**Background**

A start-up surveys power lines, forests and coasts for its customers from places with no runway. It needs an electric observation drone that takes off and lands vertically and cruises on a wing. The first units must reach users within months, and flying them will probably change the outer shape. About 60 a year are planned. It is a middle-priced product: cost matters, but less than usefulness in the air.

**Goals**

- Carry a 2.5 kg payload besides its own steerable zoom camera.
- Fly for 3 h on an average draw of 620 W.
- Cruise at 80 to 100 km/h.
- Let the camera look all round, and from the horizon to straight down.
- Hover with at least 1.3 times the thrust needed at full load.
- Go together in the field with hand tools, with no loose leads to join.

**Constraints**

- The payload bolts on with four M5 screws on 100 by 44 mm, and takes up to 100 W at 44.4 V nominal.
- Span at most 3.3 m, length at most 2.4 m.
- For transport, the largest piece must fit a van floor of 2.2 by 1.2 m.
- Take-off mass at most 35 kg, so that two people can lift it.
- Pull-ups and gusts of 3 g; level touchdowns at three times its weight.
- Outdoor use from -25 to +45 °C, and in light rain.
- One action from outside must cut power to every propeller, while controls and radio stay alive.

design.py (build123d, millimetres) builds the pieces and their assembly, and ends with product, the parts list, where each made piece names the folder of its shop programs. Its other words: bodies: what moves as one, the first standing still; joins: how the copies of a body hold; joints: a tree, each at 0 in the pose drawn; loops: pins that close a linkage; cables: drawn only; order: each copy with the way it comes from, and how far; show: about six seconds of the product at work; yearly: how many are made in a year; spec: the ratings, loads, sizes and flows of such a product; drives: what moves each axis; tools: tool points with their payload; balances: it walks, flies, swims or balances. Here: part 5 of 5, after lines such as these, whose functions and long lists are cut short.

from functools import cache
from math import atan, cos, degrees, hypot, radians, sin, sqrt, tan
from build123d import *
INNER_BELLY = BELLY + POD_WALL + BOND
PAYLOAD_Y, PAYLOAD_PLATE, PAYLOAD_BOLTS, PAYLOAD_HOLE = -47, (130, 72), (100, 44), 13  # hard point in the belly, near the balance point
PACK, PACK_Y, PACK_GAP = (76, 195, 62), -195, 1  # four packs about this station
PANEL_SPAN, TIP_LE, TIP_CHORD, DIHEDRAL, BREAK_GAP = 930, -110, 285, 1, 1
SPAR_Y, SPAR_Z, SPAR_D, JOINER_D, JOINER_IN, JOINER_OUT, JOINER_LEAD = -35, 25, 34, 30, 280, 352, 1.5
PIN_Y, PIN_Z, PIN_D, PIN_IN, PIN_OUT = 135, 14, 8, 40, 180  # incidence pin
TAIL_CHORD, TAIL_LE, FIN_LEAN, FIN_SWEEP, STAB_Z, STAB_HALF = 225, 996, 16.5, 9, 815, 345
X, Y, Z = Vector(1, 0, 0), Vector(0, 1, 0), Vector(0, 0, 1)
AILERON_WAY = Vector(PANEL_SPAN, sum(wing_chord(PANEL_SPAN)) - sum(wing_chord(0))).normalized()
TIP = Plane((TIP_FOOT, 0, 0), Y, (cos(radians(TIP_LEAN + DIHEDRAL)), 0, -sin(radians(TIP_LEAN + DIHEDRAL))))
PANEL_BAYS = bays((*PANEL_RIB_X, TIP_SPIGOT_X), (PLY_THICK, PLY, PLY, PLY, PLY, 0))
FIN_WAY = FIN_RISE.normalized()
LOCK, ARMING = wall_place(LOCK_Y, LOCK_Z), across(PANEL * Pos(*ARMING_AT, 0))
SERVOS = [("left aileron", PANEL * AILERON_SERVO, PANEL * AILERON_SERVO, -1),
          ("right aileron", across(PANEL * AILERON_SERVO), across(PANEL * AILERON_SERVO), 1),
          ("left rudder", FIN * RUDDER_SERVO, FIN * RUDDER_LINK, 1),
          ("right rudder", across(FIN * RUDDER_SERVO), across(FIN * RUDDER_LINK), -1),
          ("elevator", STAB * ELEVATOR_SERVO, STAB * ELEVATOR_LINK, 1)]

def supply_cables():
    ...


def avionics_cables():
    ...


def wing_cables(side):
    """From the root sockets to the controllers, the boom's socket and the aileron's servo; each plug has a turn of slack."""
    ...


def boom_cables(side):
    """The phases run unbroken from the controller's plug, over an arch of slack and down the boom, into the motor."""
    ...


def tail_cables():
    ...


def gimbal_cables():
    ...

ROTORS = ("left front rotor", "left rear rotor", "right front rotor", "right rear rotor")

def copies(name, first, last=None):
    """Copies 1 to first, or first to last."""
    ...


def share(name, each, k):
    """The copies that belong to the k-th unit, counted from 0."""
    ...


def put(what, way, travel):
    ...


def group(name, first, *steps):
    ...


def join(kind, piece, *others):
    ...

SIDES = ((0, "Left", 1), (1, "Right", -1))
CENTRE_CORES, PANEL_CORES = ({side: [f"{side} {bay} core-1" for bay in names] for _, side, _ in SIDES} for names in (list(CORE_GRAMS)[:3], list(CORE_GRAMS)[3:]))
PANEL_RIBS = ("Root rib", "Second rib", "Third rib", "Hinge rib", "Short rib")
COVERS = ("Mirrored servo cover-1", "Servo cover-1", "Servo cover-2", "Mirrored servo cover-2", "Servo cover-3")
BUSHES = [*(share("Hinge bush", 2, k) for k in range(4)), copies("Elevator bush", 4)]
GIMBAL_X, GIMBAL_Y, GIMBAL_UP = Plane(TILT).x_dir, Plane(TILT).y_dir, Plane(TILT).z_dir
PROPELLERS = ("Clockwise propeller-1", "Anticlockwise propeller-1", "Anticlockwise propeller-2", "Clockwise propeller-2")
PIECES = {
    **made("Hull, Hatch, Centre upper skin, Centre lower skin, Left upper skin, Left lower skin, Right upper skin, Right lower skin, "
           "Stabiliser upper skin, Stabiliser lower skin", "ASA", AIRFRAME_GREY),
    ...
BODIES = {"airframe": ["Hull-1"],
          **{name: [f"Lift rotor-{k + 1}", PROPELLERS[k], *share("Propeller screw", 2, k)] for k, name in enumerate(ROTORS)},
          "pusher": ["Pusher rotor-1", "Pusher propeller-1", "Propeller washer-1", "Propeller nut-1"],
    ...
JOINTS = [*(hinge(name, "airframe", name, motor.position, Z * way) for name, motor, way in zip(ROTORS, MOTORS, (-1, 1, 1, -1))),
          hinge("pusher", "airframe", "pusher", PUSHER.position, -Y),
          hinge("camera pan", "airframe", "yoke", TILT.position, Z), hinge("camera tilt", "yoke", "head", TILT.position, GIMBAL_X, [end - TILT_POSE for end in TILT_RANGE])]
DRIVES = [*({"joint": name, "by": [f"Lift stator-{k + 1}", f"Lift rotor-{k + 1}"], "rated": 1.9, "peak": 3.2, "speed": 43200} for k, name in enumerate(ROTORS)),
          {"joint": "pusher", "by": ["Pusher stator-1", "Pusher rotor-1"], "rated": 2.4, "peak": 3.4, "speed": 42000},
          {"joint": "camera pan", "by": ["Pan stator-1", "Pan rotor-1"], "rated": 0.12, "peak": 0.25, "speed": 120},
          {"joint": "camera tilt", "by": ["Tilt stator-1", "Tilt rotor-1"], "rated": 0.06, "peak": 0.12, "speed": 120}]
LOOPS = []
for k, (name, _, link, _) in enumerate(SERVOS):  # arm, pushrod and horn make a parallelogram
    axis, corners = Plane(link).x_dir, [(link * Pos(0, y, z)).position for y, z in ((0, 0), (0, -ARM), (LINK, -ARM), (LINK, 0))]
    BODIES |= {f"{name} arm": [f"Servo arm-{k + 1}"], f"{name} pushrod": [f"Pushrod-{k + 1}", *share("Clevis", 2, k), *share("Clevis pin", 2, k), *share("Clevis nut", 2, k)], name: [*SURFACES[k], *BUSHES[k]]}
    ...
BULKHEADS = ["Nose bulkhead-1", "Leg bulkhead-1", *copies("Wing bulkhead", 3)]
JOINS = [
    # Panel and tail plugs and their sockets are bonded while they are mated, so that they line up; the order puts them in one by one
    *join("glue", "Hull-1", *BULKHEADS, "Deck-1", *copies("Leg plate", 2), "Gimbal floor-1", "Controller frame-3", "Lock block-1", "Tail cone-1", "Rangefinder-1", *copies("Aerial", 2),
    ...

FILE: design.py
for k, side, _ in SIDES:
    n, ribs = k + 1, [f"{rib}-{k + 1}" for rib in PANEL_RIBS]
    JOINS += [*join("glue", f"End rib-{n}", f"Latch block-{2 * k + 1}", f"Panel socket-{n}"), *join("glue", ribs[0], f"Latch block-{2 * k + 2}", f"Panel plug-{n}"),
              *join("glue", f"{side} lower skin-1", *ribs, f"{side} tip rib-1", f"Aileron spar-{n}", f"Servo frame-{n}", f"{side} bead-1", *PANEL_CORES[side]),
              *join("glue", f"{side} upper skin-1", *ribs, f"{side} tip rib-1", f"Aileron spar-{n}", f"{side} lower skin-1", f"{side} bead-1", *PANEL_CORES[side]),
              *join("glue", f"Panel spar-{n}", *ribs, f"{side} tip rib-1", *PANEL_CORES[side]), *join("glue", f"Joiner-{n}", *ribs[:3]), *join("glue", f"Incidence pin-{n}", *ribs[:2]),
              *join("glue", f"Aileron rod-{n}", f"{side} tip rib-1", ribs[3]), *join("press", f"{side} tip rib-1", *share("Tip insert", 3, k)),
              *join("glue", f"{side} aileron-1", *BUSHES[k]), *join("glue", f"{side} rudder-1", *BUSHES[2 + k]), *join("glue", f"{side} elevator-1", *share("Elevator bush", 2, k)),
              *join("glue", f"Controller plate-{n}", f"Heat sink-{n}"), *join("glue", f"Boom socket-{n}", *share("Motor controller", 2, k)),
              *join("glue", f"Boom-{n}", f"Boom block-{n}", f"Front mount-{n}", f"Rear mount-{n}", f"Boom bush-{n}", *share("Saddle sleeve", 2, k), *share("Boom grommet", 4, k)),
              *join("glue", f"Boom block-{n}", *share("Block sleeve", 2, k)),
              *join("glue", f"Boom bush-{n}", f"Tail plug-{n}"), *join("press", f"Boom bush-{n}", f"Bush insert-{n}"),
              *join("glue", f"{side} fin-1", f"Rudder rod-{n}", f"Tail socket-{n}"),
              *join("glue", f"Stabiliser lower skin-{n}", "Stabiliser centre-1", f"Stabiliser rib-{n}", f"Stabiliser web-{n}", f"{side} fin-1", f"Stabiliser bead-{n}",
                    f"Stabiliser inner core-{n}", f"Stabiliser outer core-{n}")]


def pour(*what):
    return {"put": list(what), "in_place": "poured"}


def bushed(surface, bushes, way, *steps):
    """A control surface with a bush bonded into each end, in line on a spare rod."""
    return group(surface.lower(), f"{surface}-1", put(bushes[0], -way, 10), put(bushes[1], way, 10), *steps)


def servo_steps(k):
    """The servo is screwed to its cover, linked and plugged in; the cover goes in, and the rear pin joins it to the horn."""
    name, place, link, side = SERVOS[k]
    inward, along, axis = Plane(place).z_dir, Plane(link).y_dir, Plane(link).x_dir * -side
    (front, rear), pins = share("Clevis", 2, k), share("Clevis pin", 2, k)
    return [group(f"{name} servo", COVERS[k], put([f"Servo-{k + 1}", f"Servo arm-{k + 1}"], inward, 30), put(share("Servo screw", 2, k), inward, 15),
                  put(front, along, 30), put(pins[0], axis, 15), put(f"Pushrod-{k + 1}", along, 15), *(put(nut, along, 40) for nut in share("Clevis nut", 2, k)), put(rear, along, 15),
                  put(f"Servo plug-{k + 1}", Plane(place).x_dir * side, 15)),
            put(f"@{name} servo", -inward, 40), put(share("Cover screw", 4, k), -inward, 15), put(pins[1], axis, 10)]


def controller_steps(k):
    """The leads hang out of the opening, and are plugged in before the plate goes up."""
    numbers, outward = [2 * k + 1, 2 * k + 2][:1 if k == 2 else 2], -X if k == 1 else X
    wing = [put(f"Heat sink-{k + 1}", -Z, 20), put(f"Boom socket-{k + 1}", Z, 15), put(f"Boom plug-{k + 1}", outward, 15)] * (k < 2)
    return [group(f"controller {k + 1}", f"Controller plate-{k + 1}", put([f"Motor controller-{n}" for n in numbers], Z, 20), *wing,
                  put([f"Supply plug-{n}" for n in numbers], -outward, 15), put([f"Phase plug-{n}" for n in numbers], outward, 15)),
            put(f"@controller {k + 1}", -Z, 40), put(share("Plate screw", 4, k), -Z, 20)]


def centre_wing():
    steps = [put("Middle core-1", X, 600)]
    for k, side, way in SIDES:
        for rib, travel, core in zip((2 * k + 1, None, 2 * k + 2), (420, 240, 70), CENTRE_CORES[side]):
            steps += [put(f"Plain rib-{k + 1}", X * way, travel)] if rib is None else [
                group(f"hard rib {rib}", f"Hard rib-{rib}", put(share("Barrel nut", 2, rib - 1), X, 20)), put(f"@hard rib {rib}", X * way, travel)]
            steps.append(put(core, X * way, travel))
        steps += [group(f"end rib {k + 1}", f"End rib-{k + 1}", put(f"Latch block-{2 * k + 1}", -X * way, 20), put(f"Latch insert-{2 * k + 1}", Z, 15), put(f"Panel socket-{k + 1}", X * way, 20)),
                  put(f"@end rib {k + 1}", X * way, 50)]
    return group("centre wing", "Centre spar-1", *steps, group("centre underside", "Centre lower skin-1", put(copies("Controller frame", 2), Z, 20)), put("@centre underside", -Z, 40),
                 pour("Centre bead-1"), put("Centre upper skin-1", Z, 70), put(copies("Wing socket", 4), -Z, 20), put(copies("Wing plug", 4), Y, 20))


def outer_panel(k, side, way):
    def turned(v):
        v = v.rotate(Axis.Y, -DIHEDRAL)
        return Vector(way * v.X, v.Y, v.Z)

    n, out, up = k + 1, turned(X), turned(Z)
    ribs = [f"@root rib {n}", *(f"{rib}-{n}" for rib in PANEL_RIBS[1:])]
    threaded = [put(piece, -out, x + 30) for rib, core, bay in zip(ribs, PANEL_CORES[side], PANEL_BAYS) for piece, x in zip((rib, core), bay)]
    return group(f"{side.lower()} panel", f"Panel spar-{n}", group(f"root rib {n}", f"Root rib-{n}", put(f"Latch block-{2 * n}", X * way, 20), put(f"Latch insert-{2 * n}", Z, 15)), *threaded[::-1],
                 put(f"Joiner-{n}", -X * way, JOINER_OUT + 20), put(f"Incidence pin-{n}", -X * way, PIN_OUT + 20), put(f"Panel plug-{n}", -X * way, 30),
                 put(f"{side} tip rib-1", out, 40), put(share("Tip insert", 3, k), turned(TIP.z_dir), 12),
                 group(f"{side.lower()} underside", f"{side} lower skin-1", put(f"Servo frame-{n}", up, 20)), put(f"@{side.lower()} underside", -up, 40),
                 put(f"Aileron spar-{n}", up, 50), pour(f"{side} bead-1"), put(f"{side} upper skin-1", up, 70),
                 bushed(f"{side} aileron", BUSHES[k], turned(AILERON_WAY)), put(f"@{side.lower()} aileron", Y, 100), put(f"Aileron rod-{n}", turned(AILERON_WAY), 430), *servo_steps(k), *[put("Arming socket-1", -up, 30)] * k,
                 put(f"Tip plate-{n}", turned(TIP.z_dir), 20), put(share("Tip screw", 3, k), turned(TIP.z_dir), 15))


def boom_group(k, side, way):
    n = k + 1
    motors = [step for m in (2 * k, 2 * k + 1) for step in (put([f"Lift stator-{m + 1}", f"Lift rotor-{m + 1}", *share("Lift bearing", 2, m)], Z, 30),
                                                            put([*share("Motor screw", 2, m), *share("Motor bolt", 2, m)], -Z, 50))]
    return group(f"{side.lower()} boom", f"Boom-{n}", put(share("Boom grommet", 4, k), Z, 10), put(f"Boom block-{n}", -Y, 800),
                 put([*share("Block sleeve", 2, k), *share("Saddle sleeve", 2, k)], Z, 60),
                 put(f"Front mount-{n}", -Y, 80), put(f"Rear mount-{n}", Z, 30),
                 group(f"bush {n}", f"Boom bush-{n}", put(f"Bush insert-{n}", -X * way, 15), put(f"Tail plug-{n}", Y, 25)), put(f"@bush {n}", Y, 60), *motors)


def tail_group():
    steps, fins = [put("Stabiliser centre-1", X, 420), put("Elevator rod-1", X, 720)], []
    for k, side, way in SIDES:
        rise = FIN_WAY.rotate(Axis.Y, -way * FIN_LEAN)
        steps += [put(f"Stabiliser inner core-{k + 1}", X * way, 330), put(f"Stabiliser rib-{k + 1}", X * way, 180), put(f"Stabiliser outer core-{k + 1}", X * way, 180), put(f"Stabiliser web-{k + 1}", Z, 30),
                  bushed(f"{side} elevator", share("Elevator bush", 2, k), X * way, *[put("Elevator pin-1", -X, 25)] * (k == 0)), put(f"@{side.lower()} elevator", X * way, 390),
                  put(f"{side} fin-1", X * way, 40), put(f"Stabiliser lower skin-{k + 1}", -Z, 30), put(f"Tail socket-{k + 1}", -Y, 170)]
        fins += [bushed(f"{side} rudder", BUSHES[2 + k], rise), put(f"@{side.lower()} rudder", Y, 90), put(f"Rudder rod-{k + 1}", rise, 330), *servo_steps(2 + k)]
    return group("tail", "Stabiliser spar-1", *steps, pour(*copies("Stabiliser bead", 2)), put("Stabiliser upper skin-1", Z, 30), *fins, *servo_steps(4))


RIGHT_WALL = Plane(LOCK).z_dir
# Ribs and cores are threaded on the spars in turn; wing and tail are bonded in the skins' forming tools, where dummy bolts hold the hard ribs.
# Tightening, above the running torque of the locking patch: wing and boom bolts 1.5 N m, tail screws 0.5 N m; the pusher's nut 10 N m.
ORDER = [
    {"put": ["Hull-1"]}, put([*copies("Leg plate", 2), "Payload plate-1", "Gimbal floor-1", "Controller frame-3"], Z, 200), put([*copies("Tee nut", 8), *copies("Payload nut", 4)], Z, 200),
    put(BULKHEADS, Z, 200), put(copies("Bolt guide", 4), Z, 170), put("Nose bar-1", Y, 40), put(["Payload socket-1", *copies("Payload screw", 4)], -Z, 20),
    put("Battery tray-1", Z, 180), put(["Battery stop-1", "Battery keeper-1", *copies("Board pillar", 4)], Z, 180), put("Keeper pad-1", -Y, 20), put("Power board-1", Z, 170), put(copies("Board screw", 4), Z, 20),
    *controller_steps(2), put(["Pitot probe-1", "Air scoop-1"], RIGHT_WALL, 40), put("Lock block-1", -RIGHT_WALL, 20), put("Lock insert-1", -RIGHT_WALL, 15), put(["Rangefinder-1", *copies("Isolator", 4)], Z, 200),
    put("Aerial-1", -X, 20), put("Aerial-2", X, 20), put(copies("Isolator screw", 4), -Z, 15),
    group("avionics", "Avionics tray-1", put(["Battery switch-1", "Current sensor-1"], -Z, 30), put([*copies("Board pillar", 5, 8), "Damping pad-1", "Radio-1", "Transponder-1"], Z, 30),
          put(["Autopilot-1", "Regulator board-1", "Fan-1"], Z, 30), put(copies("Board screw", 5, 8), Z, 15)), put("@avionics", Z, 120),
    put("Deck-1", Z, 30), put([*copies("Wing fillet", 2), *copies("Wing peg", 2), "Satellite receiver-1"], Z, 25), put("Hatch seal-1", Z, 80),
    put("Tail cone-1", Y, 40), put(copies("Firewall insert", 4), Y, 15),
    group("pusher", "Firewall-1", put("Firewall grommet-1", -Y, 10), put(["Pusher stator-1", "Pusher rotor-1", *copies("Pusher bearing", 2)], Y, 30), put(copies("Pusher screw", 4), -Y, 20)),
    put("@pusher", Y, 30), put(copies("Firewall screw", 4), Y, 100),
    put(["Leg pad-1", "Leg saddle-1"], -Z, 30), put(copies("Leg bow", 2), -Z, 40), put(copies("Leg bolt", 8), -Z, 30), put(copies("Foot", 4), -Z, 50),
    group("pan unit", "Gimbal plate-1", put(["Pan stator-1", "Pan rotor-1"], -Z, 20), put([*copies("Pan motor screw", 4), "Gimbal controller-1"], Z, 15),
          put(["Slip ring stator-1", "Slip ring rotor-1"], Z, 35)),
    put("@pan unit", Z, 200), put(copies("Gimbal screw", 4), Z, 15), put("Yoke-1", -Z, 30), put(copies("Yoke screw", 4), -Z, 40),
    group("camera head", "Head-1", put("Window-1", -GIMBAL_Y, 20), put(["Tilt stator-1", "Tilt rotor-1"], GIMBAL_X, 25), put(copies("Tilt rotor screw", 4), -GIMBAL_X, 70),
          group("camera", "Head cover-1", put("Camera-1", -GIMBAL_Y, 30), put(copies("Camera screw", 2), GIMBAL_Y, 20), put("Inertial sensor-1", GIMBAL_UP, 10)),
          put("@camera", GIMBAL_Y, 70), put(copies("Head screw", 2), GIMBAL_Y, 25)),
    # The bearing is pressed onto the stub by its inner ring, with the stub's flange on the anvil; the two then slide in through the yoke.
    group("tilt stub", "Tilt stub-1", put(["Tilt bearing inner ring-1", "Tilt bearing outer ring-1"], GIMBAL_X, 15), put("Cable bush-1", -GIMBAL_X, 25)),
    put("@camera head", -Z, 80), put(copies("Tilt stator screw", 4), GIMBAL_X, 20), put("@tilt stub", -GIMBAL_X, 25), put(copies("Stub screw", 4), -GIMBAL_X, 15),
    put("Yoke cap-1", GIMBAL_X, 10), put("Yoke cap-2", -GIMBAL_X, 10),
    centre_wing(), put("@centre wing", Z, 40),
    *(step for k in range(1, 5) for step in (group(f"wing bolt {k}", f"Wing bolt-{k}", put(f"Wing washer-{k}", Z, 35)), put(f"@wing bolt {k}", -Z, 220))),
    *(step for k, side, way in SIDES for step in (boom_group(k, side, way), put(f"@{side.lower()} boom", -Z, 40), put(share("Boom washer", 2, k), -Z, 15), put(share("Boom bolt", 2, k), -Z, 80), *controller_steps(k))),
    tail_group(), put("@tail", Y, 170), put("Tail screw-1", -X, 20), put("Tail screw-2", X, 20),
    *(step for k, side, way in SIDES for step in (outer_panel(k, side, way), put(f"@{side.lower()} panel", X * way, JOINER_IN + 20))),
    put(copies("Latch plate", 2), Z, 15), put(copies("Latch screw", 4), Z, 15),
    *({"put": [f"Battery-{k}"], "path": [[0, -PACK[1] - PACK_GAP, 0], [0, 0, 220]]} for k in (2, 4)), put(["Battery-1", "Battery-3"], Z, 220),
    {"put": copies("Battery strap", 3), "in_place": "threaded"}, put(copies("Battery plug", 4), Z, 100),
    put(list(PROPELLERS), Z, 20), put(copies("Propeller screw", 8), Z, 20), put("Pusher propeller-1", Y, 40), put("Propeller washer-1", Y, 20), put("Propeller nut-1", Y, 20),
    group("hatch", "Hatch-1", put(["Nose former-1", "Front hatch former-1", "Rear hatch former-1"], -Z, 70), put([*copies("Hatch peg", 4), "Nose peg-1", "Lock stop-1"], Y, 15)),
    {"put": ["@hatch"], "path": [[0, -14, 0], [0, 0, 80]]}, put("Thumb screw-1", RIGHT_WALL, 50), put("Arming plug-1", -Plane(ARMING).z_dir, 30),
]


def spin(turns):
    return {name: 360 * turns for name in ROTORS}


def controls(roll, pitch, yaw):
    return {"left aileron": roll, "right aileron": -roll, "elevator": pitch, "left rudder": yaw, "right rudder": -yaw}


product = {
    "name": "Twin-boom VTOL fixed-wing observation drone", "yearly": 60, "balances": True,
    "pieces": PIECES, "bodies": BODIES, "joins": JOINS, "joints": JOINTS, "loops": LOOPS, "drives": DRIVES,
    "tools": [{"on": "Payload plate-1", "at": [0, PAYLOAD_Y, INNER_BELLY], "payload_kg": 2.5}],
    # Rails
    #   44.4 V for the drives; 120 to 135 A in hover, 200 A for the seconds of transition, 324 A with every drive at its peak: four packs, two in series and two in parallel,
    #   through the battery switch, a 4 AWG lead and the current sensor to the power board. The arming plug closes the switch's control loop: unscrewing it cuts every drive.
    #   The loop takes two pins of the right outer root plug, beside the throttle's two and the aileron's three, and two of the right panel plug.
    #   The switch's own electronics draw on the packs' side, and return by a thin minus lead to the power board.
    #   44.4 V from the packs' side of the switch, so that the controls outlast a trip: on the power board, 5 A fused to the regulator board and 3 A fused to the payload socket.
    #   5 V, 3 A, twice, joined by diodes: autopilot, satellite receiver, rangefinder, pitot probe, current sensor.
    #   8 V, 4 A, twice, joined by diodes: five servos.
    #   12 V, 3 A: radio with its fan, transponder, gimbal.
    # Drives and sensors
    #   Each lift motor, 30 to 34 A in hover and 65 A at its peak: its 80 A controller in the wing; a 12 AWG pair through its own 70 A root plug and the controller's 90 A plug;
    #   three 12 AWG phases from a 90 A plug through the boom; sensorless.
    #   Pusher, 64 A at most: its 80 A controller in the belly, with the same plugs; a 12 AWG pair, three phases through the firewall; sensorless.
    #   Aileron servos: outer root plug, panel plug, servo plug. Rudder and elevator servos: inner root plug, boom plug, tail plug, servo plug. Each has its own driver and position sensor.
    #   Pan motor and encoder: gimbal controller. Tilt motor and encoder, camera and inertial sensor: the same, through the slip ring.
    #   Satellite receiver, rangefinder and pitot probe: the autopilot's own ports. Fan: the radio's own outlet. All other signals reach the autopilot through the regulator board. There is no brake.
    "cables": [*supply_cables(), *avionics_cables(), *(c for side in (1, -1) for c in (*wing_cables(side), *boom_cables(side))), *tail_cables(), *gimbal_cables()],
    "order": ORDER,
    "show": [{"move": {**controls(18, 22, 22), "camera pan": 60, "camera tilt": 20}, "seconds": 0.8},
             {"move": {**controls(-18, -22, -22), "camera pan": -60, "camera tilt": -28, **spin(1)}, "seconds": 1},
             {"move": {**controls(0, 0, 0), "camera pan": 0, "camera tilt": 75, **spin(6)}, "seconds": 1.5, "steady": True},
             {"move": {**controls(0, 10, 0), "camera pan": 120, "camera tilt": 45, **spin(10), "pusher": 1440}, "seconds": 1.3, "steady": True},
             {"move": {**controls(12, 0, 10), "camera pan": 360, "camera tilt": 0, **spin(11), "pusher": 3600}, "seconds": 1.6, "steady": True}],
    "spec": {"grams": 23100, "size": [2950, None, None], "volts": 44.4, "watts": 620, "run_hours": 3, "celsius": [-25, 45], "use": "aircraft, outdoor"},
}
